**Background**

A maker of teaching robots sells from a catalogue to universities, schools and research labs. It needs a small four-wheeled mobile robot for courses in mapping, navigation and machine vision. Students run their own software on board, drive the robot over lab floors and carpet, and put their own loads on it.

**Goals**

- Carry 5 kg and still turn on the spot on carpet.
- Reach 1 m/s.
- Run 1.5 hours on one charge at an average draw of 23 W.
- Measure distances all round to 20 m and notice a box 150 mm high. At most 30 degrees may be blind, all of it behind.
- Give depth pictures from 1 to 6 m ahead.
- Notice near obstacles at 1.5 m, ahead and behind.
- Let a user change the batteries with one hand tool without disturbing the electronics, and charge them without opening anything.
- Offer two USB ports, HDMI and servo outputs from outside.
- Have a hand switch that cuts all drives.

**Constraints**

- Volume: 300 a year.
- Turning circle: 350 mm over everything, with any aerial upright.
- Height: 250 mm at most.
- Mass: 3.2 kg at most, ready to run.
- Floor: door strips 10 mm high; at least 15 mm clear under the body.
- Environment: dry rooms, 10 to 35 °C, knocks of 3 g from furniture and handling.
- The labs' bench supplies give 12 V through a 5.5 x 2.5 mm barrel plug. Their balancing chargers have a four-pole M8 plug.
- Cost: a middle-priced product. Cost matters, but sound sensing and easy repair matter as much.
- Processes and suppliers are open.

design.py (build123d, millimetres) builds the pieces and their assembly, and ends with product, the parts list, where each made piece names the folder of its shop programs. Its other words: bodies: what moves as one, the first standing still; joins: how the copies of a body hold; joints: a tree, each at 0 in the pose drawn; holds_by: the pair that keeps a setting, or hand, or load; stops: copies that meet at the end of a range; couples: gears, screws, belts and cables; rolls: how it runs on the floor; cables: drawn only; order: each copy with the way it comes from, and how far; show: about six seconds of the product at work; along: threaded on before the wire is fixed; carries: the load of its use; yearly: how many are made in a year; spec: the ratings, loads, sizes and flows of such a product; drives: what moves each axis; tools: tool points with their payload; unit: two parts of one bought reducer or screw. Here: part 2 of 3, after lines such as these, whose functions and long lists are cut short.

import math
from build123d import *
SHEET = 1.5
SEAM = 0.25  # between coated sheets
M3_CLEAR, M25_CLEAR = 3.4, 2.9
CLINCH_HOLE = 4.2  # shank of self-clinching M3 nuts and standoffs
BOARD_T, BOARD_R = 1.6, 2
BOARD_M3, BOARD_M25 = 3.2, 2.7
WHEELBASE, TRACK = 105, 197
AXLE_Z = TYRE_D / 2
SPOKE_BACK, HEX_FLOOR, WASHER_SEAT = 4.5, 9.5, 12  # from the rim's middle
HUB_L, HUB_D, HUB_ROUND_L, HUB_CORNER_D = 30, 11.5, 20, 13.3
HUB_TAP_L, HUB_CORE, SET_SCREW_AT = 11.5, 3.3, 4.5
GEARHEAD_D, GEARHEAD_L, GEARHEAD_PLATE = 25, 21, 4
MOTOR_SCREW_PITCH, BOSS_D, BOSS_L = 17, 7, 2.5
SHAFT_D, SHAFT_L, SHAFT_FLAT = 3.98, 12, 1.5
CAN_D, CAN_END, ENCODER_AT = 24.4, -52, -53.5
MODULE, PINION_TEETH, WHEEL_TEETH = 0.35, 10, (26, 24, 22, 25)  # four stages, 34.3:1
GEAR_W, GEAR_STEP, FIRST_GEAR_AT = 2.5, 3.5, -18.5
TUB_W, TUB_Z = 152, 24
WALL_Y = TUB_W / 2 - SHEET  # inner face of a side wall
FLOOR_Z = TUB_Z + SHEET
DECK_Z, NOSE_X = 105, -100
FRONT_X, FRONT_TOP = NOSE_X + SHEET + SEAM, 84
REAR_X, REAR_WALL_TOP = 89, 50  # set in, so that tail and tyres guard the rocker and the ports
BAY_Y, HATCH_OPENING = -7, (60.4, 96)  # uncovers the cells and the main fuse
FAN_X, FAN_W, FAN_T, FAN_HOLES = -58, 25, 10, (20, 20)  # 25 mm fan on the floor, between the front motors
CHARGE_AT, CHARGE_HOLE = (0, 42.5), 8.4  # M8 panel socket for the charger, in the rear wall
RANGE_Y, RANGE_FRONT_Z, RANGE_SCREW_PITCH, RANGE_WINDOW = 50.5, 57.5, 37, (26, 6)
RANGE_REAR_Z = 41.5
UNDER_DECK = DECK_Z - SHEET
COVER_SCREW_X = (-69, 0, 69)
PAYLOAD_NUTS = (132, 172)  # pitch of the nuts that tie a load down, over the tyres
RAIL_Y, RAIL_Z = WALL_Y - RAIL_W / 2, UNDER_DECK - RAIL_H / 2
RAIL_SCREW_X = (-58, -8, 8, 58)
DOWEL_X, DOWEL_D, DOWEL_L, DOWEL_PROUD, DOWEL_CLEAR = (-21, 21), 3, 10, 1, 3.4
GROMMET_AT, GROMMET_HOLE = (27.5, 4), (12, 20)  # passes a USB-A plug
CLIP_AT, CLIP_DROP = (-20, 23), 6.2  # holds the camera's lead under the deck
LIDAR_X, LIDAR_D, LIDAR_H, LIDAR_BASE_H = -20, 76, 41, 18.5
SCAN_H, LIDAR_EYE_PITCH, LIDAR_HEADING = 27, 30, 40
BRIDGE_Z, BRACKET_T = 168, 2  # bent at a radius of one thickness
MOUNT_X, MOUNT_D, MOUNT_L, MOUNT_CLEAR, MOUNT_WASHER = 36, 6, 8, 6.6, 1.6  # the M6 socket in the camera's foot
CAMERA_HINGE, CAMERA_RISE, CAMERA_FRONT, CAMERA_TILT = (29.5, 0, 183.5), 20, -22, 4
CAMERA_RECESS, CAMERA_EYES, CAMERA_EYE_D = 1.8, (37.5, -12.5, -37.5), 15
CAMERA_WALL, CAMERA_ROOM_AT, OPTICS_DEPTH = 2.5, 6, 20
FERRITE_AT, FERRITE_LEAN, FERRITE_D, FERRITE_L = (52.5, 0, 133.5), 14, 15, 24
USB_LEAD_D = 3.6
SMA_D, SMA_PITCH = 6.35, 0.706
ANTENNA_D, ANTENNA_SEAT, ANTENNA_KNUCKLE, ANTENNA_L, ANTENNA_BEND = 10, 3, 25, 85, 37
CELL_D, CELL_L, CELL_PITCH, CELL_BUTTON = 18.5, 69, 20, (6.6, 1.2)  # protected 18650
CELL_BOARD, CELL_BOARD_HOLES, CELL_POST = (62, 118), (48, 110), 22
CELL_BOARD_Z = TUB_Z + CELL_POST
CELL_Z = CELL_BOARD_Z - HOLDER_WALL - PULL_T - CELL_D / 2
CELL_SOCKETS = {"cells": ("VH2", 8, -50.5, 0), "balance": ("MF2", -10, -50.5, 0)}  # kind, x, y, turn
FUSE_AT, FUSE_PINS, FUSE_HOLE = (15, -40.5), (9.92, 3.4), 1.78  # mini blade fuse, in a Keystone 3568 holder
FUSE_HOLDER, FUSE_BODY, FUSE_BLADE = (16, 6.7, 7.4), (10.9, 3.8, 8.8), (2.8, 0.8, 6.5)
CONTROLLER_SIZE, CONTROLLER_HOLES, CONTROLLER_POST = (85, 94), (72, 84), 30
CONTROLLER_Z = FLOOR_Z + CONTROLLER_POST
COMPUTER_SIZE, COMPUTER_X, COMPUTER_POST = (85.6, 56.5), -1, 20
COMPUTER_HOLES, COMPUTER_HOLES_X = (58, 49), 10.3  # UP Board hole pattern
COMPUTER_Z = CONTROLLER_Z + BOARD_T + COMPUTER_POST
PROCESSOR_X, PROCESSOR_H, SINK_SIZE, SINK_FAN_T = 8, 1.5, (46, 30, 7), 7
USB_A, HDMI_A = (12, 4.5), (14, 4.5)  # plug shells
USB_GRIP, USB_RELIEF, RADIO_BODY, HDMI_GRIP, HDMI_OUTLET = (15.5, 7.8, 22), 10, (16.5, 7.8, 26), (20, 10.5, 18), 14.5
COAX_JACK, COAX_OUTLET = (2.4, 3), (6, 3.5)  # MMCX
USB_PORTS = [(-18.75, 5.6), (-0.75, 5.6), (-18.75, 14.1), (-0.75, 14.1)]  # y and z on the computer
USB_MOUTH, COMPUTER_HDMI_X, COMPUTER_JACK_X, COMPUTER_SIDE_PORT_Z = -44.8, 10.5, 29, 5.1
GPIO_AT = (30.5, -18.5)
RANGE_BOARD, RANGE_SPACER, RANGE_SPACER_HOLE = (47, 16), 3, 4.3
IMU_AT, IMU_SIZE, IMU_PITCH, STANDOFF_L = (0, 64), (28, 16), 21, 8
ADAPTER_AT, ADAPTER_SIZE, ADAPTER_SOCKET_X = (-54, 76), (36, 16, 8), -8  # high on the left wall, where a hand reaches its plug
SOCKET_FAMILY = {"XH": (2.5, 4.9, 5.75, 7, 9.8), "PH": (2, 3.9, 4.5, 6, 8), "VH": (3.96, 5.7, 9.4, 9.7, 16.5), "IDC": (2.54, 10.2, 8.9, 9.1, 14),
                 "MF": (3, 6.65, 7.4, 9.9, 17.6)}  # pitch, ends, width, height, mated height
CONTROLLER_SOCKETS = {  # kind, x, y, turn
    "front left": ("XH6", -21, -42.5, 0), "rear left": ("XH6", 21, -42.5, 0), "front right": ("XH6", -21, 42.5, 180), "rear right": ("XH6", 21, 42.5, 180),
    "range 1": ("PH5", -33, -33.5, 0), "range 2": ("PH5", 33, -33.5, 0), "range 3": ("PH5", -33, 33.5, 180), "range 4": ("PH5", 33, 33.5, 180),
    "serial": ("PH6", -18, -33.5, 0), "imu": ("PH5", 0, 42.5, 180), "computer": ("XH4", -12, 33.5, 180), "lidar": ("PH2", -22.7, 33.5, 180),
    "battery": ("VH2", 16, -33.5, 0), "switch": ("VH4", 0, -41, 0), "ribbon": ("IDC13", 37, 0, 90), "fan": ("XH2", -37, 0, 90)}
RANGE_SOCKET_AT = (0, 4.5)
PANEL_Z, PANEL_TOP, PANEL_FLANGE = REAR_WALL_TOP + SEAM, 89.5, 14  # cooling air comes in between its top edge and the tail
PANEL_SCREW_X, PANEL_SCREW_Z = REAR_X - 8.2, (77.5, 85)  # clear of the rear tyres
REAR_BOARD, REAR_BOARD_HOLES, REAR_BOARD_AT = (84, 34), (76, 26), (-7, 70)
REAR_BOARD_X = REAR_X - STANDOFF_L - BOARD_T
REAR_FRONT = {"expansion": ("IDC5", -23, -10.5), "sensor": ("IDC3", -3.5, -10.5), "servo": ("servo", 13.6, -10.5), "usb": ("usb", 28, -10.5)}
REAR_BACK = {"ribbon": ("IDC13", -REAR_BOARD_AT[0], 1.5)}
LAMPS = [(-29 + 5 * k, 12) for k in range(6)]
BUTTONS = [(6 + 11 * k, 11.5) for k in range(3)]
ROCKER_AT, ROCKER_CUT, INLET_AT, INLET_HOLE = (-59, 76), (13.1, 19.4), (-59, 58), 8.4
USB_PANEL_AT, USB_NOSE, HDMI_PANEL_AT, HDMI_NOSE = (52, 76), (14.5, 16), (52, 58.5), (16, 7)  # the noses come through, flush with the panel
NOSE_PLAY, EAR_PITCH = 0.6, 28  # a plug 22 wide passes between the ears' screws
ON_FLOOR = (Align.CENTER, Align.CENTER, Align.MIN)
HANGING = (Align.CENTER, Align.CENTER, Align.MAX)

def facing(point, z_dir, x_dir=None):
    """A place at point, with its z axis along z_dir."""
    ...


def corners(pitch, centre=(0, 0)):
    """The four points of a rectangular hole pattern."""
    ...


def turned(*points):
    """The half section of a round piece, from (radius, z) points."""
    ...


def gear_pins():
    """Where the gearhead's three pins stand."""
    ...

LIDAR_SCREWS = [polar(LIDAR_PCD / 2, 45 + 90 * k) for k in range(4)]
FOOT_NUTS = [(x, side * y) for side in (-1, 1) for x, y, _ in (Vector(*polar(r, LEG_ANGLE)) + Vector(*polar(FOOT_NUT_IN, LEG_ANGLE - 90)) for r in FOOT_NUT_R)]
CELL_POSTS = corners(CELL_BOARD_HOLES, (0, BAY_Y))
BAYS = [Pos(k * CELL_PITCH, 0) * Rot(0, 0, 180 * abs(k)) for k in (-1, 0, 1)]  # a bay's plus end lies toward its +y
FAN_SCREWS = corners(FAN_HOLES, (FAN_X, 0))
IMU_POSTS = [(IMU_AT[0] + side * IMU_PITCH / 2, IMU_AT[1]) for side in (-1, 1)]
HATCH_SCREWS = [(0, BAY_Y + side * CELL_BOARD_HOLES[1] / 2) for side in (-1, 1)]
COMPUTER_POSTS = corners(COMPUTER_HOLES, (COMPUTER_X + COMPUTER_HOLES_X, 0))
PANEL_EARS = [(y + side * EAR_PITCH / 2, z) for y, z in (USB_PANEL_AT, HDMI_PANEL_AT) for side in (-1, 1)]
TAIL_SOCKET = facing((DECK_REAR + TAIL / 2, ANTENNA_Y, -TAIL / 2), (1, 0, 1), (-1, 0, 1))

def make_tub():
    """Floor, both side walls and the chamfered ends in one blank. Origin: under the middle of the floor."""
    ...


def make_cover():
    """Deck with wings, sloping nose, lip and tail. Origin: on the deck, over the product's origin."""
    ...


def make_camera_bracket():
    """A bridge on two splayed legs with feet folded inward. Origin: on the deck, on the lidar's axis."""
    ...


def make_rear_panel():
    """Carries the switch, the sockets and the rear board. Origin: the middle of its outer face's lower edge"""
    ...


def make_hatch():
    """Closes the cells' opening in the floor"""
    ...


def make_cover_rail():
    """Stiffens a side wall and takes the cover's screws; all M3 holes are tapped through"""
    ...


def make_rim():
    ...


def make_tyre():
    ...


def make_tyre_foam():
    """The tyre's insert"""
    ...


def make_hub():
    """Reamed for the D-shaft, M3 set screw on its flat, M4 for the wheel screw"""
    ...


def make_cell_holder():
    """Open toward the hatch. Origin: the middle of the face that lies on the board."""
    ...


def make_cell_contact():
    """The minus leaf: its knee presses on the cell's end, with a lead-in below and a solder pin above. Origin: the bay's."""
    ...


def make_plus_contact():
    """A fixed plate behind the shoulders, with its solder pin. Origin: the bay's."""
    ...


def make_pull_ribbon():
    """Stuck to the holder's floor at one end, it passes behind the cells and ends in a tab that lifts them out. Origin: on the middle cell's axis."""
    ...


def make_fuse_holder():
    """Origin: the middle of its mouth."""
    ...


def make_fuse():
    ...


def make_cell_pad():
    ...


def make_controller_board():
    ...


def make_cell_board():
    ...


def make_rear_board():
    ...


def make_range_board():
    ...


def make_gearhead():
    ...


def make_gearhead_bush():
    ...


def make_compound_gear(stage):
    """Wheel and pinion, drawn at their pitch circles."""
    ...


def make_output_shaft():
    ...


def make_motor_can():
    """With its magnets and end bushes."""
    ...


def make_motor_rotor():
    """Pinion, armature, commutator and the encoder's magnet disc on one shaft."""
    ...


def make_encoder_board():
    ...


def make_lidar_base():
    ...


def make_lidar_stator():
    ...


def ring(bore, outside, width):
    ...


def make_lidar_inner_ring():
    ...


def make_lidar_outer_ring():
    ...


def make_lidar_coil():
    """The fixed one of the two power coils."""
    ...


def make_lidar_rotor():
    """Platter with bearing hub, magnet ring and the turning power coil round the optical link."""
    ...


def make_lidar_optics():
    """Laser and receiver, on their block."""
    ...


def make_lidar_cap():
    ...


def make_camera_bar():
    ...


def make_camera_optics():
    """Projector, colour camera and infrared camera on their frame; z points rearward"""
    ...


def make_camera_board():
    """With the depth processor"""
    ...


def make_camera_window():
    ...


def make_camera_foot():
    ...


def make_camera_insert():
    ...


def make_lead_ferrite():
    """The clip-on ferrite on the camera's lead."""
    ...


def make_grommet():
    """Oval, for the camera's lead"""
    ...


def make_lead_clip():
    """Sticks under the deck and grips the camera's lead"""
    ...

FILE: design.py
# ---------------------------------------------------------------- Bought antenna; origin on the tail's face, the rod's on its knuckle
def make_antenna_socket():
    with BuildPart() as socket:
        with BuildSketch(Plane.XY.offset(-SHEET)):
            RegularPolygon(4, 6, major_radius=False)
        extrude(amount=-2)
        revolve(turned((0, 9.5), (SMA_D / 2, 9.5), (SMA_D / 2, -SHEET), (1.5, -SHEET), (1.5, -9), (0, -9)))
    return socket.part


def hex_nut(thread, flats, height):
    with BuildPart() as nut:
        with BuildSketch():
            RegularPolygon(flats / 2, 6, major_radius=False)
            Circle(thread / 2, mode=Mode.SUBTRACT)
        extrude(amount=height)
    return nut.part


def make_antenna_nut():
    return hex_nut(SMA_D, 8, ANTENNA_SEAT - 1)


def make_antenna_base():
    r = ANTENNA_D / 2
    with BuildPart() as base:
        revolve(turned((SMA_D / 2, ANTENNA_SEAT), (r, ANTENNA_SEAT), (r, 9), (r - 0.4, 9.3), (r, 9.6), (r, ANTENNA_KNUCKLE), (0, ANTENNA_KNUCKLE), (0, 9.5), (SMA_D / 2, 9.5)))
        with Locations((0, 0, ANTENNA_KNUCKLE)):
            Sphere(r)
        with BuildSketch(Plane.XZ):  # the fork's slot and pin
            with Locations((-3.5, ANTENNA_KNUCKLE - 3.5)):
                Rectangle(ANTENNA_D, ANTENNA_D, align=(Align.MIN, Align.MIN))
            with Locations((0, ANTENNA_KNUCKLE)):
                Circle(1, mode=Mode.SUBTRACT)
        extrude(amount=2.05, both=True, mode=Mode.SUBTRACT)
    return base.part


def make_antenna_rod():
    r, tip = ANTENNA_D / 2 - 0.25, 4
    with BuildPart() as rod:
        with BuildSketch(Plane.XZ):
            with BuildLine():
                rings = [p for z in (ANTENNA_L - 16, ANTENNA_L - 14) for p in ((tip, z), (tip - 0.4, z + 0.5), (tip, z + 1))]
                Polyline((0, ANTENNA_L), (0, 5.2), (r, 5.2), (r, 13), (r - 0.3, 13.3), (r, 13.6), *rings, (tip, ANTENNA_L - tip))
                RadiusArc((tip, ANTENNA_L - tip), (0, ANTENNA_L), -tip)
            make_face()
        revolve()
        with BuildSketch(Plane.XZ):  # tongue
            Circle(3.4)
            Rectangle(7, 5.2, align=(Align.CENTER, Align.MIN))
            Circle(1, mode=Mode.SUBTRACT)
        extrude(amount=2, both=True)
    return rod.part


# ---------------------------------------------------------------- Bought electronics
def make_cell():
    with BuildPart() as cell:
        r, half, button, top = CELL_D / 2, CELL_L / 2, CELL_BUTTON[0] / 2, CELL_L / 2 - CELL_BUTTON[1]
        revolve(turned((0, -half), (r - 0.5, -half), (r, 0.5 - half), (r, top - 0.5), (r - 0.5, top), (button, top), (button, half), (0, half)))
    return cell.part


def make_computer():
    """The board with its processor and the pins of its serial header."""
    with BuildPart() as computer:
        with BuildSketch():
            RectangleRounded(*COMPUTER_SIZE, 3)
            with Locations(corners(COMPUTER_HOLES, (COMPUTER_HOLES_X, 0))):
                Circle(BOARD_M25 / 2, mode=Mode.SUBTRACT)
        extrude(amount=BOARD_T)
        with Locations((0, 0, BOARD_T)):
            with Locations((PROCESSOR_X, 0)):
                Box(17, 17, PROCESSOR_H, align=ON_FLOOR)
            with Locations((COMPUTER_HOLES_X, -COMPUTER_HOLES[1] / 2)):
                Box(50.8, 5, 2.5, align=ON_FLOOR)
    return computer.part


def make_usb_stack():
    """Two USB-A sockets on the computer; the mouths face -x."""
    with BuildPart() as stack:
        Box(17, 14, 15.6, align=(Align.MIN, Align.CENTER, Align.MIN))
        with Locations([(0, 0, z - BOARD_T) for _, z in USB_PORTS[::2]]):
            Box(9, *USB_A, align=(Align.MIN, Align.CENTER, Align.CENTER), mode=Mode.SUBTRACT)
    return stack.part


def make_network_socket():
    with BuildPart() as socket:
        Box(21, 16, 13.5, align=(Align.MIN, Align.CENTER, Align.MIN))
        with Locations((0, 0, 7)):
            Box(14, 11.8, 7, align=(Align.MIN, Align.CENTER, Align.CENTER), mode=Mode.SUBTRACT)
    return socket.part


def make_side_ports():
    """The computer's HDMI socket and 5 V jack; the mouths face +y."""
    with BuildPart() as ports:
        with Locations(((COMPUTER_HDMI_X + COMPUTER_JACK_X) / 2 - 2, 0)):
            Box(32, 11, 7, align=(Align.CENTER, Align.MAX, Align.MIN))
        with BuildSketch(Plane.XZ):
            with Locations((COMPUTER_HDMI_X, COMPUTER_SIDE_PORT_Z - BOARD_T)):
                Rectangle(*HDMI_A)
            with Locations((COMPUTER_JACK_X, COMPUTER_SIDE_PORT_Z - BOARD_T)):
                Circle(5.5 / 2)
        extrude(amount=9, mode=Mode.SUBTRACT)
    return ports.part


def make_heat_sink():
    with BuildPart() as sink:
        Box(*SINK_SIZE[:2], 2, align=ON_FLOOR)
        with GridLocations(0, 3.6, 1, 9):
            Box(SINK_SIZE[0], 1.2, SINK_SIZE[2], align=ON_FLOOR)
    return sink.part


def axial_fan(width, thickness, holes):
    """It blows toward -z."""
    bore, hub = width / 2 - 0.8, width / 4
    with BuildPart() as fan:
        with BuildSketch():
            RectangleRounded(width, width, 2)
            Circle(bore, mode=Mode.SUBTRACT)
            with Locations(corners(holes)):
                Circle(M25_CLEAR / 2, mode=Mode.SUBTRACT)
        extrude(amount=thickness)
        Cylinder(hub, thickness - 0.5, align=ON_FLOOR)
        with PolarLocations(0, 2, 0, 180):  # struts
            Box(width - 1, 1.2, 1, align=ON_FLOOR)
        with Locations((0, 0, thickness / 2 + 0.5)), PolarLocations((hub + bore) / 2 - 1, 7):  # blades
            Box(bore - hub, 0.7 * thickness, 0.6, rotation=(45, 0, 0))
    return fan.part


def make_sink_fan():
    return axial_fan(SINK_SIZE[1], SINK_FAN_T, (24, 24))


def make_floor_fan():
    return axial_fan(FAN_W, FAN_T, FAN_HOLES)


def make_imu_module():
    with BuildPart() as imu:
        Box(*IMU_SIZE, BOARD_T, align=ON_FLOOR)
        with GridLocations(IMU_PITCH, 0, 2, 1):
            Hole(BOARD_M3 / 2)
        with Locations((0, 4, BOARD_T)):
            Box(3, 3, 1, align=ON_FLOOR)
    return imu.part


def make_lidar_adapter():
    with BuildPart() as adapter:
        Box(*ADAPTER_SIZE, align=ON_FLOOR)
        fillet(adapter.edges().filter_by(Axis.Z), 2)
    return adapter.part


def moulded_plug(shell, grip):
    """A plug whose shell points to -z from the socket's mouth."""
    with BuildPart() as plug:
        Box(shell[0], shell[1] + 0.04, 9, align=HANGING)  # held by the socket's springs
        with BuildSketch():
            RectangleRounded(*grip[:2], 2)
        extrude(amount=grip[2])
    return plug.part


def make_usb_plug():
    with BuildPart() as plug:
        add(moulded_plug(USB_A, USB_GRIP))
        with Locations((0, 0, USB_GRIP[2])):  # strain relief
            Cone(3.5, 2.6, USB_RELIEF, align=ON_FLOOR)
    return plug.part


def make_radio_adapter():
    with BuildPart() as radio:
        add(moulded_plug(USB_A, RADIO_BODY))
        with Locations((0, 0, RADIO_BODY[2])):
            Hole(COAX_JACK[0] / 2, depth=COAX_JACK[1])
    return radio.part


def make_antenna_plug():
    """Angled: its lead leaves toward -x."""
    with BuildPart() as plug:
        Cylinder(COAX_JACK[0] / 2 + 0.02, COAX_JACK[1], align=HANGING)  # held by its snap ring
        Box(4, 4, COAX_OUTLET[1] + 2, align=ON_FLOOR)
        with Locations(facing((0, 0, COAX_OUTLET[1]), (-1, 0, 0))):
            Cylinder(1.2, COAX_OUTLET[0], align=ON_FLOOR)
    return plug.part


def make_hdmi_plug():
    """Angled: its lead leaves by one narrow side."""
    return moulded_plug(HDMI_A, HDMI_GRIP)


def make_barrel_plug():
    """Angled: its lead leaves upward."""
    with BuildPart() as plug:
        revolve(turned((0, -9), (2.75, -9), (2.75, 0), (4.5, 0), (4.5, 10), (3.5, 11), (0, 11)))
        with Locations(facing((0, 0, 5.5), (0, -1, 0))):
            Cylinder(3, 6, align=ON_FLOOR)
    return plug.part


def socket_size(kind):
    """Length, width, height and mated height of a JST or Micro-Fit socket or a box header, such as XH6."""
    family = kind.rstrip("0123456789")
    pitch, ends, *rest = SOCKET_FAMILY[family]
    return (int(kind[len(family):]) - 1) * pitch + ends, *rest


def make_socket(kind):
    """Shrouded, with a key slot in one wall."""
    length, width, height, _ = socket_size(kind)
    with BuildPart() as socket:
        Box(length, width, height, align=ON_FLOOR)
        with Locations((0, 0, 2)):
            Box(length - 1.6, width - 1.6, height, align=ON_FLOOR, mode=Mode.SUBTRACT)
            with Locations((0, -width / 2)):
                Box(3, 2, height, align=ON_FLOOR, mode=Mode.SUBTRACT)
    return socket.part


def make_plug(kind):
    length, width, height, mated = socket_size(kind)
    with BuildPart() as plug:
        with Locations((0, 0, 2)):
            Box(length - 1.6, width - 1.56, mated - 2, align=ON_FLOOR)  # held by its contacts and lock
            with Locations((0, 0.8 - width / 2)):
                Box(2.8, 1.4, height - 2, align=ON_FLOOR)
    return plug.part


def make_servo_header():
    with BuildPart() as header:
        Box(6 * 2.54, 3 * 2.54, 2.5, align=ON_FLOOR)
        with GridLocations(2.54, 2.54, 6, 3):
            Box(0.64, 0.64, 8.5, align=ON_FLOOR)
    return header.part


def make_micro_usb_socket():
    with BuildPart() as socket:
        Box(7.5, 2.6, 6.5, align=ON_FLOOR)
        with Locations((0, 0, 2)):
            Box(6.9, 1.85, 5, align=ON_FLOOR, mode=Mode.SUBTRACT)
    return socket.part


def make_button():
    with BuildPart() as button:
        Box(6, 6, 3.6, align=ON_FLOOR)
        Cylinder(1.75, 9.5, align=ON_FLOOR)
    return button.part


def make_lamp():
    """A 3 mm LED on its spacer."""
    with BuildPart() as lamp:
        Cylinder(1.9, 4.5, align=ON_FLOOR)
        Cylinder(1.5, 7.2, align=ON_FLOOR)
        with Locations((0, 0, 7.2)):
            Sphere(1.5)
    return lamp.part


def make_rocker_switch():
    with BuildPart() as switch:
        Box(19, 12.7, 11, align=HANGING)
        Box(21, 15, 2, align=ON_FLOOR)
        with Locations((-3.5, 0), (3.5, 0)):
            Box(0.8, 4.8, 17.1, align=HANGING)
        with BuildSketch(Plane.XZ):  # rocker
            Polygon((-8, 2), (8.3, 2), (8.3, 5.1), (0, 3.1), align=None)
        extrude(amount=5, both=True)
        with BuildSketch(Plane.XZ):  # snap wings
            Polygon((9.4, -SHEET), (10, -SHEET), (9.4, -6), align=None)
            mirror(about=Plane.YZ)
        extrude(amount=2.5, both=True)
    return switch.part


def make_power_inlet():
    """For a 5.5 x 2.5 barrel plug."""
    with BuildPart() as inlet:
        revolve(turned((0, -13), (3.25, -13), (3.25, -8), (4, -8), (4, 0), (5, 0), (5, 2), (2.85, 2), (2.85, -7), (1.25, -7), (1.25, 0), (0, 0)))
    return inlet.part


def make_inlet_nut():
    return hex_nut(8, 10, 2)


def make_charge_socket():
    """For a four-pole M8 plug; its contacts are sunk in their insulator."""
    with BuildPart() as socket:
        revolve(turned((0, -9), (3, -9), (3, -7), (4, -7), (4, 0), (5.5, 0), (5.5, 6), (4, 6), (4, 1.5), (2.7, 1.5), (2.7, 6), (0, 6)))
        with Locations((0, 0, 6)), GridLocations(2.2, 2.2, 2, 2):
            Hole(0.5, depth=5)
    return socket.part


def make_charge_nut():
    return hex_nut(8, 10, 2.5)


def eared_socket(body, nose, mouths, shell):
    """A panel socket with two tapped ears, which bear on the panel at z = 0."""
    with BuildPart() as socket:
        Box(*body, align=HANGING)
        Box(*nose, SHEET, align=ON_FLOOR)
        with BuildSketch():
            SlotCenterToCenter(EAR_PITCH, 7)
        extrude(amount=-5)
        with GridLocations(EAR_PITCH, 0, 2, 1):
            Hole(3 / 2)
        with Locations([(x, y, SHEET) for x, y in mouths]):
            Box(shell[0] + 0.5, shell[1] + 0.6, 9, align=HANGING, mode=Mode.SUBTRACT)
    return socket.part


def make_usb_panel_socket():
    return eared_socket((17, 18, 20), USB_NOSE, [(0, -4.25), (0, 4.25)], USB_A)


def make_hdmi_panel_socket():
    return eared_socket((18, 10, 18), HDMI_NOSE, [(0, 0)], HDMI_A)


# ---------------------------------------------------------------- Standard fasteners
def headed_screw(d, length, head, rim, height, key=None):
    """A domed head with a hexagon socket of size key, or else a cross recess."""
    with BuildPart() as screw:
        with BuildSketch(Plane.XZ):
            with BuildLine():
                Polyline((0.23 * head, height), (0, height), (0, -length), (0.38 * d, -length), (d / 2, 0.12 * d - length), (d / 2, 0), (head / 2, 0), (head / 2, rim))
                RadiusArc((head / 2, rim), (0.23 * head, height), -0.45 * head)
            make_face()
        revolve()
        with BuildSketch(Plane.XY.offset(height)):
            if key:
                RegularPolygon(key / 2, 6, major_radius=False)
            else:
                Rectangle(d, 0.22 * d)
                Rectangle(0.22 * d, d)
        extrude(amount=-0.6 * height, mode=Mode.SUBTRACT)
    return screw.part


def make_pan_screw(length=6):
    return headed_screw(3, length, 5.6, 1, 2.4)


def make_button_screw(length=6):
    return headed_screw(3, length, 5.7, 0.25, 1.65, key=2)


def make_computer_screw():
    return headed_screw(2.5, 6, 5, 0.9, 2.1)


def make_wheel_screw():
    return headed_screw(4, 12, 7.6, 0.33, 2.2, key=2.5)


def make_camera_screw():
    return headed_screw(MOUNT_D, 10, 10.5, 0.5, 3.3, key=4)


def make_camera_washer():
    return ring(6.4, 12, MOUNT_WASHER)


def make_fan_screw():
    return headed_screw(2.5, 16, 4.7, 0.2, 1.4, key=1.5)


def make_fan_nut():
    with BuildPart() as nut:
        add(hex_nut(2.5, 5, 2))
        revolve(turned((1.25, 2), (2.35, 2), (2, 2.75), (1.25, 2.75)))
    return nut.part


def make_set_screw():
    with BuildPart() as screw:
        revolve(turned((0, 0), (1.5, 0), (1.5, -3.64), (1.15, -4), (0, -4)))
        with BuildSketch():
            RegularPolygon(0.75, 6, major_radius=False)
        extrude(amount=-1.6, mode=Mode.SUBTRACT)
    return screw.part


def make_wheel_washer():
    return ring(4.3, 9, 0.8)


def make_clinch_nut():
    with BuildPart() as nut:
        revolve(turned((1.5, -0.9), (CLINCH_HOLE / 2, -0.9), (CLINCH_HOLE / 2, 0), (3.15, 0), (3.15, 1.5), (1.5, 1.5)))
    return nut.part


def make_clinch_standoff():
    return ring(3, CLINCH_HOLE, STANDOFF_L)


def make_cell_post():
    return ring(3, CLINCH_HOLE, CELL_POST)


def make_controller_post():
    return hex_nut(3, 5.5, CONTROLLER_POST)


def make_computer_post():
    return hex_nut(2.5, 4.5, COMPUTER_POST)


def make_range_spacer():
    with BuildPart() as spacer:
        revolve(turned((1.5, -1.4), (2.1, -1.4), (2.1, 0), (3, 0), (3, RANGE_SPACER), (1.5, RANGE_SPACER)))
    return spacer.part


def make_dowel():
    with BuildPart() as dowel:
        Cylinder(DOWEL_D / 2, DOWEL_L, align=ON_FLOOR)
        chamfer(dowel.edges().filter_by(GeomType.CIRCLE), 0.3)
    return dowel.part


# ---------------------------------------------------------------- Where everything stands
UP, DOWN = (0, 0, 1), (0, 0, -1)
FLIP = Rot(180, 0, 0)
WHEELS = {"front left": (-1, -1, -3), "rear left": (1, -1, -17), "front right": (-1, 1, 0), "rear right": (1, 1, 0)}
MOTORS = [facing((end * WHEELBASE / 2, side * WALL_Y, AXLE_Z), (0, side, 0), (-side, 0, 0)) for end, side, _ in WHEELS.values()]
SHAFTS = [motor * Rot(0, 0, angle) for motor, (_, _, angle) in zip(MOTORS, WHEELS.values())]
RIMS = [shaft * Pos(0, 0, TRACK / 2 - WALL_Y) for shaft in SHAFTS]
HUBS = [rim * Pos(0, 0, HEX_FLOOR - HUB_L) for rim in RIMS]
GEARS = [[motor * Pos(x, y, FIRST_GEAR_AT + stage * GEAR_STEP) for motor in MOTORS] for stage, (x, y) in enumerate(gear_pins())]
RANGE_WALLS = [facing((x, side * RANGE_Y, z), (end, 0, 0), (0, end, 0)) for side in (-1, 1) for end, x, z in ((-1, FRONT_X, RANGE_FRONT_Z), (1, REAR_X, RANGE_REAR_Z))]
RANGE_BOARDS = [wall * Pos(0, 0, -SHEET - RANGE_SPACER - BOARD_T) for wall in RANGE_WALLS]
DECK, LIDAR = Pos(0, 0, DECK_Z), Pos(LIDAR_X, 0, DECK_Z)
LIDAR_HEAD = LIDAR * Rot(0, 0, LIDAR_HEADING)
CAMERA = Pos(CAMERA_HINGE) * Rot(0, CAMERA_TILT, 0)
CAMERA_ROOM = CAMERA * facing((CAMERA_FRONT + CAMERA_ROOM_AT, 0, CAMERA_RISE), (1, 0, 0))
MOUNT = facing((MOUNT_X, 0, BRIDGE_Z - BRACKET_T), DOWN)
FERRITE = Pos(FERRITE_AT) * Rot(0, FERRITE_LEAN, 0)
ANTENNA = DECK * TAIL_SOCKET
ANTENNA_ROD = ANTENNA * Pos(0, 0, ANTENNA_KNUCKLE) * Rot(0, ANTENNA_BEND, 0)
CONTROLLER, COMPUTER = Pos(0, 0, CONTROLLER_Z), Pos(COMPUTER_X, 0, COMPUTER_Z)
PANEL = facing((REAR_X, 0, 0), (1, 0, 0))
REAR = facing((REAR_BOARD_X, *REAR_BOARD_AT), (1, 0, 0))
IMU = Pos(*IMU_AT, TUB_Z + STANDOFF_L)
TOP = Pos(0, 0, BOARD_T)
USB_PLUGS = [COMPUTER * facing((USB_MOUTH, y, z), (-1, 0, 0)) for y, z in USB_PORTS]
HDMI_PLUG, BARREL_PLUG = (COMPUTER * facing((x, COMPUTER_SIZE[1] / 2 + 1, COMPUTER_SIDE_PORT_Z), (0, 1, 0)) for x in (COMPUTER_HDMI_X, COMPUTER_JACK_X))
ANTENNA_PLUG = USB_PLUGS[2] * Pos(0, 0, RADIO_BODY[2])
SINK = COMPUTER * TOP * Pos(PROCESSOR_X, 0, PROCESSOR_H)
ADAPTER = facing((ADAPTER_AT[0], -WALL_Y, ADAPTER_AT[1]), (0, 1, 0))
HOLDER, PACK = Pos(0, 0, CELL_BOARD_Z), Pos(0, BAY_Y, CELL_BOARD_Z)
CELLS = [bay * facing((0, 0, CELL_Z), (0, 1, 0)) for bay in BAYS]
FUSE = PACK * Pos(*FUSE_AT, -FUSE_HOLDER[2]) * FLIP

PLUGGED = {name: (kind, CONTROLLER * TOP * Pos(x, y) * Rot(0, 0, turn)) for name, (kind, x, y, turn) in CONTROLLER_SOCKETS.items()}
PLUGGED |= {f"range board {k + 1}": ("PH5", board * Pos(RANGE_SOCKET_AT) * Rot(0, 180, 0)) for k, board in enumerate(RANGE_BOARDS)}
PLUGGED |= {"imu module": ("PH5", IMU * TOP * Pos(0, -3.5)), "computer serial": ("PH6", COMPUTER * TOP * Pos(GPIO_AT))}
PLUGGED |= {name: (kind, PACK * TOP * Pos(x, y) * Rot(0, 0, turn)) for name, (kind, x, y, turn) in CELL_SOCKETS.items()}
PLUGGED |= {"lidar adapter": ("XH5", ADAPTER * Pos(ADAPTER_SOCKET_X, 0, ADAPTER_SIZE[2]))}
PLUGGED |= {f"rear {name}": (kind, REAR * Pos(u, v) * Rot(0, 180, 0)) for name, (kind, u, v) in REAR_BACK.items()}
SOCKETS = PLUGGED | {name: (kind, REAR * TOP * Pos(u, v)) for name, (kind, u, v) in REAR_FRONT.items()}

PAN_SCREWS = {
    "range": [wall * Pos(side * RANGE_SCREW_PITCH / 2, 0) for wall in RANGE_WALLS for side in (-1, 1)],
    "controller": [CONTROLLER * TOP * Pos(p) for p in corners(CONTROLLER_HOLES)],
    "cell board": [PACK * TOP * Pos(p) for p in corners(CELL_BOARD_HOLES)],
    "imu": [Pos(x, y, TUB_Z + STANDOFF_L + BOARD_T) for x, y in IMU_POSTS],
    "rear board": [REAR * Pos(p) * FLIP for p in corners(REAR_BOARD_HOLES)],
    "ears": [PANEL * Pos(p) for p in PANEL_EARS],
    "bracket": [facing((LIDAR_X + x, y, UNDER_DECK), DOWN) for x, y in FOOT_NUTS]}
BUTTON_SCREWS = {
    "posts": [facing((x, y, TUB_Z), DOWN) for x, y in corners(CONTROLLER_HOLES)],
    "hatch": [facing((x, y, TUB_Z - SHEET), DOWN) for x, y in HATCH_SCREWS],
    "panel": [facing((PANEL_SCREW_X, side * TUB_W / 2, z), (0, side, 0)) for side in (-1, 1) for z in PANEL_SCREW_Z]}
CLINCH_NUTS = {
    "Tub-1": [Pos(x, y, FLOOR_Z) for x, y in HATCH_SCREWS],
    "Rear panel-1": [facing((PANEL_SCREW_X, side * (WALL_Y - SEAM - SHEET), z), (0, -side, 0)) for side in (-1, 1) for z in PANEL_SCREW_Z],
    "Camera bracket-1": [LIDAR * Pos(x, y, BRACKET_T) for x, y in FOOT_NUTS],
    "Cover-1": [facing((x, y, UNDER_DECK), DOWN) for x, y in corners(PAYLOAD_NUTS)]}
CLINCH_STANDOFFS = {
    "Tub-1": [Pos(x, y, TUB_Z) for x, y in IMU_POSTS],
    "Rear panel-1": [PANEL * Pos(p) * FLIP for p in corners(REAR_BOARD_HOLES, REAR_BOARD_AT)]}


def every(groups):
    return [place for places in groups.values() for place in places]


def at_each(places, shape):
    return [place * shape for place in places]


def of_kind(table, kind):
    return [place for k, place in table.values() if k == kind]


if __name__ == "__main__":
    assembly = Compound(children=[
        Pos(0, 0, TUB_Z) * make_tub(),  # Tub-1
        DECK * make_cover(),  # Cover-1
        *at_each([Pos(0, side * RAIL_Y, RAIL_Z) * Rot(0, 0, 90 + 90 * side) for side in (-1, 1)], make_cover_rail()),  # Cover rail
        LIDAR * make_camera_bracket(),  # Camera bracket-1
        Pos(REAR_X, 0, PANEL_Z) * make_rear_panel(),  # Rear panel-1
        Pos(0, 0, TUB_Z - SHEET) * make_hatch(),  # Hatch-1
        Pos(0, 0, TUB_Z) * make_cell_pad(),  # Cell pad-1
        PACK * make_cell_board(),  # Cell board-1
        HOLDER * make_cell_holder(),  # Cell holder-1
        *at_each([HOLDER * bay for bay in BAYS], make_cell_contact()),  # Cell contact
        *at_each([HOLDER * bay for bay in BAYS], make_plus_contact()),  # Plus contact
        Pos(0, 0, CELL_Z) * make_pull_ribbon(),  # Pull ribbon-1
        FUSE * make_fuse_holder(),  # Fuse holder-1
        FUSE * make_fuse(),  # Fuse-1
        *at_each(CELLS, make_cell()),  # Cell
        *at_each(RIMS, make_rim()),  # Rim
        *at_each(RIMS, make_tyre()),  # Tyre
        *at_each(RIMS, make_tyre_foam()),  # Tyre foam
        *at_each(HUBS, make_hub()),  # Hub
        *at_each([hub * facing((0, SHAFT_FLAT + 4, SET_SCREW_AT), (0, 1, 0)) for hub in HUBS], make_set_screw()),  # Set screw
        *at_each([rim * Pos(0, 0, WASHER_SEAT) for rim in RIMS], make_wheel_washer()),  # Wheel washer
        *at_each([rim * Pos(0, 0, WASHER_SEAT + 0.8) for rim in RIMS], make_wheel_screw()),  # Wheel screw
        *at_each(MOTORS, make_gearhead()),  # Gearhead
        *at_each(MOTORS, make_gearhead_bush()),  # Gearhead bush
        *at_each(GEARS[0], make_compound_gear(0)),  # First gear
        *at_each(GEARS[1], make_compound_gear(1)),  # Second gear
        *at_each(GEARS[2], make_compound_gear(2)),  # Third gear
        *at_each(SHAFTS, make_output_shaft()),  # Output shaft
        *at_each(MOTORS, make_motor_can()),  # Motor can
        *at_each(MOTORS, make_motor_rotor()),  # Motor rotor
        *at_each(MOTORS, make_encoder_board()),  # Encoder board
        LIDAR * make_lidar_base(),  # Lidar base-1
        LIDAR * make_lidar_stator(),  # Lidar stator-1
        LIDAR * Pos(0, 0, 8) * make_lidar_coil(),  # Lidar coil-1
        LIDAR * Pos(0, 0, 9) * make_lidar_inner_ring(),  # Lidar inner ring-1
        LIDAR * Pos(0, 0, 9) * make_lidar_outer_ring(),  # Lidar outer ring-1
        LIDAR_HEAD * make_lidar_rotor(),  # Lidar rotor-1
        LIDAR_HEAD * make_lidar_optics(),  # Lidar optics-1
        LIDAR_HEAD * make_lidar_cap(),  # Lidar cap-1
        Pos(CAMERA_HINGE) * make_camera_foot(),  # Camera foot-1
        Pos(MOUNT_X, 0, BRIDGE_Z) * make_camera_insert(),  # Camera insert-1
        CAMERA * make_camera_bar(),  # Camera bar-1
        *at_each([CAMERA * facing((CAMERA_FRONT + CAMERA_RECESS + 3, y, CAMERA_RISE), (-1, 0, 0)) for y in CAMERA_EYES], make_camera_window()),  # Camera window
        CAMERA_ROOM * make_camera_optics(),  # Camera optics-1
        CAMERA_ROOM * Pos(0, 0, OPTICS_DEPTH) * make_camera_board(),  # Camera board-1
        FERRITE * make_lead_ferrite(),  # Lead ferrite-1
        DECK * Pos(GROMMET_AT) * make_grommet(),  # Grommet-1
        Pos(*CLIP_AT, UNDER_DECK) * make_lead_clip(),  # Lead clip-1
        ANTENNA * make_antenna_socket(),  # Antenna socket-1
        ANTENNA * make_antenna_nut(),  # Antenna nut-1
        ANTENNA * make_antenna_base(),  # Antenna base-1
        ANTENNA_ROD * make_antenna_rod(),  # Antenna rod-1
        CONTROLLER * make_controller_board(),  # Controller board-1
        REAR * make_rear_board(),  # Rear board-1
        *at_each(RANGE_BOARDS, make_range_board()),  # Range board
        *at_each([board * TOP * Pos(side * RANGE_SCREW_PITCH / 2, 0) for board in RANGE_BOARDS for side in (-1, 1)], make_range_spacer()),  # Range spacer
        IMU * make_imu_module(),  # Inertial module-1
        ADAPTER * make_lidar_adapter(),  # Lidar adapter-1
        COMPUTER * make_computer(),  # Computer-1
        *at_each([COMPUTER * TOP * Pos(USB_MOUTH, y) for y, _ in USB_PORTS[:2]], make_usb_stack()),  # USB stack
        COMPUTER * TOP * Pos(USB_MOUTH, 18) * make_network_socket(),  # Network socket-1
        COMPUTER * TOP * Pos(0, COMPUTER_SIZE[1] / 2 + 1) * make_side_ports(),  # Side ports-1
        SINK * make_heat_sink(),  # Heat sink-1
        SINK * Pos(0, 0, SINK_SIZE[2]) * make_sink_fan(),  # Sink fan-1

        Pos(FAN_X, 0, FLOOR_Z) * make_floor_fan(),  # Floor fan-1
        *at_each([USB_PLUGS[k] for k in (0, 1, 3)], make_usb_plug()),  # USB plug
        USB_PLUGS[2] * make_radio_adapter(),  # Radio adapter-1
        ANTENNA_PLUG * make_antenna_plug(),  # Antenna plug-1
        HDMI_PLUG * make_hdmi_plug(),  # HDMI plug-1
        BARREL_PLUG * make_barrel_plug(),  # Barrel plug-1
        *at_each(of_kind(SOCKETS, "XH6"), make_socket("XH6")),  # XH6 socket
        *at_each(of_kind(PLUGGED, "XH6"), make_plug("XH6")),  # XH6 plug
        *at_each(of_kind(SOCKETS, "XH4"), make_socket("XH4")),  # XH4 socket
        *at_each(of_kind(PLUGGED, "XH4"), make_plug("XH4")),  # XH4 plug
        *at_each(of_kind(SOCKETS, "XH5"), make_socket("XH5")),  # XH5 socket
        *at_each(of_kind(PLUGGED, "XH5"), make_plug("XH5")),  # XH5 plug
        *at_each(of_kind(SOCKETS, "XH2"), make_socket("XH2")),  # XH2 socket
        *at_each(of_kind(PLUGGED, "XH2"), make_plug("XH2")),  # XH2 plug
        *at_each(of_kind(SOCKETS, "MF2"), make_socket("MF2")),  # MF2 socket
        *at_each(of_kind(PLUGGED, "MF2"), make_plug("MF2")),  # MF2 plug
        *at_each(of_kind(SOCKETS, "PH2"), make_socket("PH2")),  # PH2 socket
        *at_each(of_kind(PLUGGED, "PH2"), make_plug("PH2")),  # PH2 plug
        *at_each(of_kind(SOCKETS, "PH5"), make_socket("PH5")),  # PH5 socket
        *at_each(of_kind(PLUGGED, "PH5"), make_plug("PH5")),  # PH5 plug
        *at_each(of_kind(SOCKETS, "PH6"), make_socket("PH6")),  # PH6 socket
        *at_each(of_kind(PLUGGED, "PH6"), make_plug("PH6")),  # PH6 plug
        *at_each(of_kind(SOCKETS, "VH2"), make_socket("VH2")),  # VH2 socket
        *at_each(of_kind(PLUGGED, "VH2"), make_plug("VH2")),  # VH2 plug
        *at_each(of_kind(SOCKETS, "VH4"), make_socket("VH4")),  # VH4 socket
        *at_each(of_kind(PLUGGED, "VH4"), make_plug("VH4")),  # VH4 plug
        *at_each(of_kind(SOCKETS, "IDC13"), make_socket("IDC13")),  # IDC13 socket
        *at_each(of_kind(PLUGGED, "IDC13"), make_plug("IDC13")),  # IDC13 plug
        SOCKETS["expansion"][1] * make_socket("IDC5"),  # IDC5 socket-1
        SOCKETS["sensor"][1] * make_socket("IDC3"),  # IDC3 socket-1
        SOCKETS["servo"][1] * make_servo_header(),  # Servo header-1
        SOCKETS["usb"][1] * make_micro_usb_socket(),  # Micro USB socket-1
        *at_each([REAR * TOP * Pos(p) for p in BUTTONS], make_button()),  # Button
        *at_each([REAR * TOP * Pos(p) for p in LAMPS], make_lamp()),  # Lamp
        PANEL * Pos(ROCKER_AT) * Rot(0, 0, 90) * make_rocker_switch(),  # Rocker switch-1
        PANEL * Pos(INLET_AT) * make_power_inlet(),  # Power inlet-1
        PANEL * Pos(*INLET_AT, -SHEET) * FLIP * make_inlet_nut(),  # Inlet nut-1
        PANEL * Pos(CHARGE_AT) * make_charge_socket(),  # Charge socket-1
        PANEL * Pos(*CHARGE_AT, -SHEET) * FLIP * make_charge_nut(),  # Charge nut-1
        PANEL * Pos(*USB_PANEL_AT, -SHEET) * make_usb_panel_socket(),  # USB panel socket-1
        PANEL * Pos(*HDMI_PANEL_AT, -SHEET) * make_hdmi_panel_socket(),  # HDMI panel socket-1
        *at_each([Pos(x, y, FLOOR_Z) for x, y in corners(CONTROLLER_HOLES)], make_controller_post()),  # Controller post
        *at_each([CONTROLLER * TOP * Pos(p) for p in COMPUTER_POSTS], make_computer_post()),  # Computer post
        *at_each([facing((x, y, z), way) for z, way in ((CONTROLLER_Z, DOWN), (COMPUTER_Z + BOARD_T, UP)) for x, y in COMPUTER_POSTS], make_computer_screw()),  # Computer screw
        *at_each([Pos(x, side * RAIL_Y, DECK_Z) for side in (-1, 1) for x in COVER_SCREW_X], make_pan_screw(8)),  # Cover screw
        *at_each([facing((x, side * TUB_W / 2, RAIL_Z), (0, side, 0)) for side in (-1, 1) for x in RAIL_SCREW_X], make_button_screw(8)),  # Rail screw
        *at_each([facing((x, side * (WALL_Y + DOWEL_PROUD), RAIL_Z), (0, -side, 0)) for side in (-1, 1) for x in DOWEL_X], make_dowel()),  # Dowel
        *at_each([motor * Pos(side * MOTOR_SCREW_PITCH / 2, 0, SHEET) for motor in MOTORS for side in (-1, 1)], make_button_screw(5)),  # Motor screw
        *at_each([facing((LIDAR_X + x, y, UNDER_DECK), DOWN) for x, y in LIDAR_SCREWS], make_button_screw(5)),  # Lidar screw
        MOUNT * make_camera_washer(),  # Camera washer-1
        MOUNT * Pos(0, 0, MOUNT_WASHER) * make_camera_screw(),  # Camera screw-1
        *at_each([facing((x, y, TUB_Z), DOWN) for x, y in FAN_SCREWS], make_fan_screw()),  # Fan screw
        *at_each([Pos(x, y, FLOOR_Z + FAN_T) for x, y in FAN_SCREWS], make_fan_nut()),  # Fan nut
        *at_each([Pos(x, y, TUB_Z) for x, y in CELL_POSTS], make_cell_post()),  # Cell post
        *at_each(every(PAN_SCREWS), make_pan_screw()),  # Pan screw
        *at_each(every(BUTTON_SCREWS), make_button_screw()),  # Button screw
        *at_each(every(CLINCH_NUTS), make_clinch_nut()),  # Clinch nut
        *at_each(every(CLINCH_STANDOFFS), make_clinch_standoff()),  # Clinch standoff
    ])

# ---------------------------------------------------------------- The product
def named(piece, count=1, first=1):
    return [f"{piece}-{k}" for k in range(first, first + count)]


def among(piece, groups, key):
    """The copies of a piece that stand in one of its groups."""
    before = list(groups)[:list(groups).index(key)]
    return named(piece, len(groups[key]), 1 + sum(len(groups[k]) for k in before))


def connector(table, name, part):
    kind = table[name][0]
    return f"{kind} {part}-{[n for n in table if table[n][0] == kind].index(name) + 1}"


def socket_of(name):
    return connector(SOCKETS, name, "socket")


def plug_of(name):
    return connector(PLUGGED, name, "plug")


def point(place, *local):
    return tuple((place * Pos(*local)).position)


def outlet(name, along=0):
    """Where the wires leave a plug."""
    kind, place = PLUGGED[name]
    return point(place, along, 0, socket_size(kind)[3])


def over(spot, z):
    return spot[0], spot[1], z


def lead(d, colour, *way):
    """A cable along straight runs between the points of way, bent at 3.4 diameters at each."""
    way = [Vector(p) for p in way]
    runs = [(b - a).normalized() for a, b in zip(way, way[1:])]
    through = [(way[0], runs[0])]
    for corner, come, go in zip(way[1:], runs, runs[1:]):
        reach = 3.4 * d * math.tan(math.radians(come.get_angle(go)) / 2)
        through += [(corner - come * reach, come), (corner + go * reach, go)]
    through.append((way[-1], runs[-1]))
    kept = [b for a, b in zip([None] + through, through) if a is None or (b[0] - a[0]).length > 0.5]
    return {"d": d, "finish": f"{colour} rubber", "through": [["body", [round(v, 3) for v in p], [round(v, 4) for v in t]] for p, t in kept]}


def motor_lead(name, motor):
    end, side, _ = WHEELS[name]
    start, plug = point(motor, 0, 11.5, ENCODER_AT - BOARD_T - 1.75), outlet(name)
    return lead(3, "grey", start, over(start, 66), (start[0], plug[1], 77.5), over(plug, 77.5), plug)


def range_lead(k):
    start, plug = outlet(f"range board {k}"), outlet(f"range {k}")
    side = math.copysign(1, plug[1])
    if plug[0] < 0:
        return lead(2.2, "white", start, (-68, *start[1:]), (plug[0], side * 56, 71), over(plug, 75), plug)
    return lead(2.2, "white", start, (67.4, *start[1:]), (67.4, side * 71, start[2]), (67.4, side * 71, 62), (plug[0], side * 71, 62), (plug[0], side * 58, 73.5), over(plug, 73.5), plug)


def battery_wire(colour, along):
    start, plug = outlet("cells", along), outlet("battery", along)
    return lead(2, colour, start, over(start, 81), over(plug, 81), plug)


def usb_exit(k):
    """Where the lead of USB plug k may turn, and where it leaves the strain relief."""
    return [point(USB_PLUGS[k], 0, 0, USB_GRIP[2] + USB_RELIEF + run) for run in (3.4 * USB_LEAD_D, 0)]


def panel_wire(colour, along, height, y, end):
    plug = outlet("switch", along)
    return lead(2, colour, plug, over(plug, height), (36, y, height), (60, *end[1:]), end)


def bought(name, finish, grams, material="plastic", **more):
    return {"bought": name, "finish": finish, "material": material, "grams": grams, **more}


def made(folder, material, finish):
    return {"folder": folder, "material": material, "finish": finish}


def tapped(d, pitch, spots, start, end):
    return [{"male": False, "d": d, "pitch": pitch, "from": [x, y, start], "to": [x, y, end]} for x, y in spots]


def put(copies, way, travel):
    return {"put": [copies] if isinstance(copies, str) else copies, "from": list(way), "travel": travel}


def group(name, *steps):
    return {"group": name, "steps": [{"put": [steps[0]] if isinstance(steps[0], str) else steps[0]}, *steps[1:]]}


def gearmotor(k):
    return [f"{part}-{k}" for part in ("Gearhead", "Gearhead bush", "Motor can", "Encoder board", *TRAIN.values())]


def both_sides(copies, travel):
    """The first half comes from the left, the second from the right."""
    half = len(copies) // 2
    return [put(copies[:half], (0, -1, 0), travel), put(copies[half:], (0, 1, 0), travel)]


SHEET_ALLOY, BLACK = "aluminium 5052-H32", "#2b2a29 paint"
GEARMOTOR = "25GA-370 DC motor 12 V 1.92 A with 34:1 spur gearbox, wound for 245 rpm at the output, output shaft in two bearings and 48 CPR encoder"
WHEEL_UNIT = "1:10 model-car wheel 86 x 38 with 12 mm hexagon: anodised rim, glued tyre and foam insert"
HOLDER_UNIT = "board-mount holder 10 A for three protected 18650 cells, with polarity shoulders"
LIDAR_UNIT = "RPLIDAR A3 lidar 5 V 0.5 A with brushless motor"
CAMERA_UNIT = "Orbbec Astra depth camera 5 V 2.4 W with friction hinge and USB lead"
ANTENNA_UNIT = "2.4 GHz RP-SMA rod antenna with friction hinge"
COMPUTER_UNIT = "UP Board computer x5-Z8350 5 V 10 W with heat sink and fan"
FRONT, BACK = (-1, 0, 0), (1, 0, 0)
LIDAR_FIXED = ["Lidar base-1", "Lidar stator-1", "Lidar coil-1", "Lidar inner ring-1"]
LIDAR_TURNING = ["Lidar outer ring-1", "Lidar rotor-1", "Lidar optics-1", "Lidar cap-1"]
CAMERA_BAR = ["Camera bar-1", "Camera optics-1", "Camera board-1", *named("Camera window", 3)]
COMPUTER_PARTS = ["Computer-1", *named("USB stack", 2), "Network socket-1", "Side ports-1", "Heat sink-1", "Sink fan-1"]
CONTACTS = named("Cell contact", 3) + named("Plus contact", 3)
REAR_PARTS = [socket_of(n) for n in ("expansion", "sensor")] + ["Servo header-1", "Micro USB socket-1", *named("Button", 3), *named("Lamp", 6)]
REAR_LEADS = [f"rear {name}" for name in REAR_BACK]
AXLES = [(k + 1, name, end, side) for k, (name, (end, side, _)) in enumerate(WHEELS.items())]
TRAIN = {"rotor": "Motor rotor", "gear 1": "First gear", "gear 2": "Second gear", "gear 3": "Third gear", "wheel": "Output shaft"}
STAGES = list(zip(TRAIN, list(TRAIN)[1:], WHEEL_TEETH))  # the faster, the slower, the slower's teeth
CLIP_Z = UNDER_DECK - CLIP_DROP
TILT_RANGE = [-19.7, 15.2]  # until the bar lies on its foot

product = {
    "name": "Four-wheel research robot",
    "yearly": 300,
    "pieces": {
        "Tub": made("tub", SHEET_ALLOY, BLACK),
        "Cover": made("cover", SHEET_ALLOY, BLACK),
        "Camera bracket": made("camera_bracket", "mild steel S235", BLACK),
        "Rear panel": made("rear_panel", SHEET_ALLOY, BLACK),
        "Hatch": made("hatch", SHEET_ALLOY, BLACK),
        "Cover rail": made("cover_rail", "aluminium 6061-T6", "aluminium"),
        "Hub": made("hub", "brass C360", "brass"),
        "Cell pad": made("cell_pad", "foam", "grey foam"),
        "Controller board": made("controller_board", "FR4", "green plastic"),
        "Cell board": made("cell_board", "FR4", "green plastic"),
        "Rear board": made("rear_board", "FR4", "green plastic"),
        "Range board": made("range_board", "FR4", "green plastic"),
        "Rim": bought(WHEEL_UNIT, "#a3208a anodised aluminium", 47, "aluminium 6061-T6"),
        "Tyre": bought(WHEEL_UNIT, "black rubber", 42, "rubber NR"),
        "Tyre foam": bought(WHEEL_UNIT, "grey foam", 4, "foam"),
        "Gearhead": bought(GEARMOTOR, "steel", 24, "steel", threads=tapped(3, 0.5, [(-MOTOR_SCREW_PITCH / 2, 0), (MOTOR_SCREW_PITCH / 2, 0)], 0, -GEARHEAD_PLATE)),
        "Gearhead bush": bought(GEARMOTOR, "bronze", 1.2, "sintered bronze"),
        "First gear": bought(GEARMOTOR, "brass", 1.2, "steel"),
        "Second gear": bought(GEARMOTOR, "brass", 1.2, "steel"),
        "Third gear": bought(GEARMOTOR, "brass", 1.2, "steel"),
        "Output shaft": bought(GEARMOTOR, "steel", 3, "steel"),
        "Motor can": bought(GEARMOTOR, "zinc steel", 40, "steel"),
        "Motor rotor": bought(GEARMOTOR, "copper", 26, "steel"),
        "Encoder board": bought(GEARMOTOR, "green plastic", 2.2, "FR4"),
        "Lidar base": bought(LIDAR_UNIT, "#2b2a29 plastic", 46, threads=tapped(3, 0.5, LIDAR_SCREWS, 0, 5.5)),
        "Lidar stator": bought(LIDAR_UNIT, "copper", 38, "steel"),
        "Lidar coil": bought(LIDAR_UNIT, "copper", 6, "copper"),
        "Lidar inner ring": bought(LIDAR_UNIT, "steel", 8, "steel"),
        "Lidar outer ring": bought(LIDAR_UNIT, "steel", 14, "steel"),
        "Lidar rotor": bought(LIDAR_UNIT, "dark grey plastic", 38),
        "Lidar optics": bought(LIDAR_UNIT, "#101820 plastic", 26),
        "Lidar cap": bought(LIDAR_UNIT, "#2b2a29 plastic", 14),
        "Camera foot": bought(CAMERA_UNIT, "#222222 plastic", 57.5),
        "Camera insert": bought(CAMERA_UNIT, "brass", 2.5, "brass", threads=tapped(MOUNT_D, 1, [(0, 0)], 0, MOUNT_L)),
        "Camera bar": bought(CAMERA_UNIT, "#2b2a29 plastic", 125),
        "Camera optics": bought(CAMERA_UNIT, "aluminium", 92, "aluminium"),
        "Camera board": bought(CAMERA_UNIT, "green plastic", 20, "FR4"),
        "Camera window": bought(CAMERA_UNIT, "#5c5c60 plastic", 1, "glass"),
        "Lead ferrite": bought("clip-on ferrite for a 3.6 mm lead", "#222222 plastic", 12),
        "Grommet": bought("oval grommet 12 x 20 for 1.5 mm sheet", "black rubber", 0.6, "rubber"),
        "Lead clip": bought("self-adhesive nylon cable clip for a 3.6 mm lead", "black plastic", 0.5),
        "Antenna socket": bought("RP-SMA bulkhead socket with coaxial lead", "brass", 4, "brass", threads=[{"male": True, "d": SMA_D, "pitch": SMA_PITCH, "from": [0, 0, 9.5], "to": [0, 0, -SHEET]}]),
        "Antenna nut": bought("nut 1/4-36 for an SMA socket", "brass", 0.4, "brass", threads=tapped(SMA_D, SMA_PITCH, [(0, 0)], 0, ANTENNA_SEAT - 1)),
        "Antenna base": bought(ANTENNA_UNIT, "#333231 plastic", 5, threads=tapped(SMA_D, SMA_PITCH, [(0, 0)], ANTENNA_SEAT, 9.5)),
        "Antenna rod": bought(ANTENNA_UNIT, "#222222 plastic", 7),
        "Cell": bought("protected 18650 lithium-ion cell 3.7 V 3500 mAh 10 A with protection circuit and internal PTC", "#58b83c plastic", 49, "steel"),
        "Cell holder": bought(HOLDER_UNIT, "black plastic", 19),
        "Cell contact": bought(HOLDER_UNIT, "nickel", 0.4, "stainless spring steel 301", flexible=True),
        "Plus contact": bought(HOLDER_UNIT, "nickel", 0.4, "brass"),
        "Pull ribbon": bought("woven pull ribbon 10 x 0.2 with an adhesive end", "red fabric", 0.2, "fabric", flexible=True),
        "Fuse holder": bought("Keystone 3568 holder for a mini blade fuse, 20 A", "black plastic", 1.5),
        "Fuse": bought("mini blade fuse 10 A 32 V", "red plastic", 0.6),
        "Computer": bought(COMPUTER_UNIT, "#1c4f9c plastic", 52, "FR4"),
        "USB stack": bought(COMPUTER_UNIT, "steel", 7, "steel"),
        "Network socket": bought(COMPUTER_UNIT, "steel", 8, "steel"),
        "Side ports": bought(COMPUTER_UNIT, "steel", 5, "steel"),
        "Heat sink": bought(COMPUTER_UNIT, "black anodised aluminium", 14, "aluminium"),
        "Sink fan": bought(COMPUTER_UNIT, "black plastic", 6),
        "Floor fan": bought("fan 25 x 25 x 10, 12 V 0.8 W, with lead", "black plastic", 7),
        "Inertial module": bought("MPU-9250 inertial sensor module 3.3 V", "#1c4f9c plastic", 2, "FR4"),
        "Lidar adapter": bought("CP2102 USB serial adapter 5 V 1.5 A for the lidar, with USB lead, supply lead and adhesive pad", "black plastic", 8),
        "Radio adapter": bought("USB Wi-Fi adapter 5 V with coaxial outlet", "black plastic", 6),
        "USB plug": bought("USB-A plug, moulded on its lead", "black plastic", 6),
        "Antenna plug": bought("angled MMCX plug, crimped on its lead", "brass", 0.8, "brass"),
        "HDMI plug": bought("angled HDMI plug, moulded on its lead", "black plastic", 9),
        "Barrel plug": bought("angled 5.5 x 2.1 barrel plug 5 A, moulded on its lead", "black plastic", 4),
        "XH6 socket": bought("JST B6B-XH-A socket 3 A", "white plastic", 0.7),
        "XH6 plug": bought("JST XHP-6 plug 3 A", "white plastic", 0.9),
        "XH4 socket": bought("JST B4B-XH-A socket 3 A", "white plastic", 0.5),
        "XH4 plug": bought("JST XHP-4 plug 3 A", "white plastic", 0.6),
        "XH5 socket": bought("JST B5B-XH-A socket 3 A", "white plastic", 0.6),
        "XH5 plug": bought("JST XHP-5 plug 3 A", "white plastic", 0.8),
        "XH2 socket": bought("JST B2B-XH-A socket 3 A", "white plastic", 0.3),
        "XH2 plug": bought("JST XHP-2 plug 3 A", "white plastic", 0.3),
        "MF2 socket": bought("Micro-Fit 2 x 2 socket 5 A", "black plastic", 0.9),
        "MF2 plug": bought("Micro-Fit 2 x 2 plug 5 A", "black plastic", 1.1),
        "PH2 socket": bought("JST B2B-PH-K socket 2 A", "white plastic", 0.15),
        "PH2 plug": bought("JST PHR-2 plug 2 A", "white plastic", 0.2),
        "PH5 socket": bought("JST B5B-PH-K socket 2 A", "white plastic", 0.3),
        "PH5 plug": bought("JST PHR-5 plug 2 A", "white plastic", 0.4),
        "PH6 socket": bought("JST B6B-PH-K socket 2 A", "white plastic", 0.35),
        "PH6 plug": bought("JST PHR-6 plug 2 A", "white plastic", 0.45),
        "VH2 socket": bought("JST B2P-VH-FB-B socket 10 A", "white plastic", 0.9),
        "VH2 plug": bought("JST VHR-2N plug 10 A", "white plastic", 1.2),
        "VH4 socket": bought("JST B4P-VH-FB-B socket 10 A", "white plastic", 1.6),
        "VH4 plug": bought("JST VHR-4N plug 10 A", "white plastic", 2.2),
        "IDC13 socket": bought("box header 2 x 13, 2.54 pitch", "black plastic", 3),
        "IDC13 plug": bought("ribbon plug 2 x 13, 2.54 pitch", "grey plastic", 3.5),
        "IDC5 socket": bought("box header 2 x 5, 2.54 pitch", "black plastic", 1.4),
        "IDC3 socket": bought("box header 2 x 3, 2.54 pitch", "black plastic", 1),
        "Servo header": bought("pin header 3 x 6, 2.54 pitch", "black plastic", 1),
        "Micro USB socket": bought("upright micro USB socket", "steel", 0.4, "steel"),
        "Button": bought("tactile push button 6 x 6 x 9.5", "black plastic", 0.4),
        "Lamp": bought("3 mm LED 2 V 5 mA on a spacer", "green plastic", 0.15),
        "Rocker switch": bought("snap-in rocker switch 19 x 13, 12 V 16 A", "black plastic", 4),
        "Power inlet": bought("panel socket 5.5 x 2.5, 12 V 5 A", "steel", 3, "brass", threads=[{"male": True, "d": 8, "pitch": 0.75, "from": [0, 0, -8], "to": [0, 0, 0]}]),
        "Inlet nut": bought("panel nut M8 x 0.75", "steel", 0.6, "brass", threads=tapped(8, 0.75, [(0, 0)], 0, 2)),
        "Charge socket": bought("four-pole M8 panel socket 4 A with lead, for the external balancing charger", "nickel", 5, "brass",
                                threads=[{"male": True, "d": 8, "pitch": 0.5, "from": [0, 0, -7], "to": [0, 0, 0]}]),
        "Charge nut": bought("panel nut M8 x 0.5", "nickel", 0.7, "brass", threads=tapped(8, 0.5, [(0, 0)], 0, 2.5)),
        "USB panel socket": bought("panel-mount two-port USB hub socket 5 V with lead", "black plastic", 14, threads=tapped(3, 0.5, [(-EAR_PITCH / 2, 0), (EAR_PITCH / 2, 0)], 0, -5)),
        "HDMI panel socket": bought("panel-mount HDMI socket with lead", "black plastic", 10, threads=tapped(3, 0.5, [(-EAR_PITCH / 2, 0), (EAR_PITCH / 2, 0)], 0, -5)),
        "Controller post": bought("hexagon standoff M3 x 30, tapped both ends", "brass", 5, "brass", threads=tapped(3, 0.5, [(0, 0)], 0, CONTROLLER_POST)),
        "Computer post": bought("hexagon standoff M2.5 x 20, tapped both ends", "brass", 2.2, "brass", threads=tapped(2.5, 0.45, [(0, 0)], 0, COMPUTER_POST)),
        "Range spacer": bought("solder-in spacer M3 x 3, tinned steel", "steel", 0.6, "steel", threads=tapped(3, 0.5, [(0, 0)], RANGE_SPACER, -1.4)),
        "Cover screw": {"bought": "ISO7045 M3x8"},
        "Pan screw": {"bought": "ISO7045 M3x6"},
        "Computer screw": {"bought": "ISO7045 M2.5x6"},
        "Rail screw": {"bought": "ISO7380 M3x8", "finish": "zinc steel"},
        "Button screw": {"bought": "ISO7380 M3x6"},
        "Motor screw": {"bought": "ISO7380 M3x5"},
        "Lidar screw": {"bought": "ISO7380 M3x5"},  # 4 mm into the lidar's inserts at most
        "Camera screw": {"bought": "ISO7380 M6x10"},
        "Camera washer": {"bought": "ISO7089 M6"},
        "Wheel screw": {"bought": "ISO7380 M4x12", "finish": "zinc steel"},
        "Wheel washer": {"bought": "ISO7089 M4"},
        "Set screw": {"bought": "ISO4026 M3x4"},
        "Fan screw": {"bought": "ISO7380 M2.5x16"},
        "Fan nut": {"bought": "ISO10511 M2.5"},
        "Dowel": {"bought": "ISO2338 3x10"},
        "Clinch nut": {"bought": "CLINCH M3", "finish": "blackened steel"},
        "Clinch standoff": {"bought": "STANDOFF M3x8"},
        "Cell post": {"bought": "STANDOFF M3x22"},
    },
    "bodies": {
        "body": ["Tub-1"],
        **{f"{name} wheel": [f"{part}-{k}" for part in ("Output shaft", "Hub", "Set screw", "Rim", "Tyre", "Tyre foam", "Wheel washer", "Wheel screw")] for k, name, _, _ in AXLES},
        **{f"{name} {part}": [f"{TRAIN[part]}-{k}"] for k, name, _, _ in AXLES for part, _, _ in STAGES},
        "lidar head": LIDAR_TURNING,
        "camera": CAMERA_BAR,
        "antenna": ["Antenna rod-1"],
    },
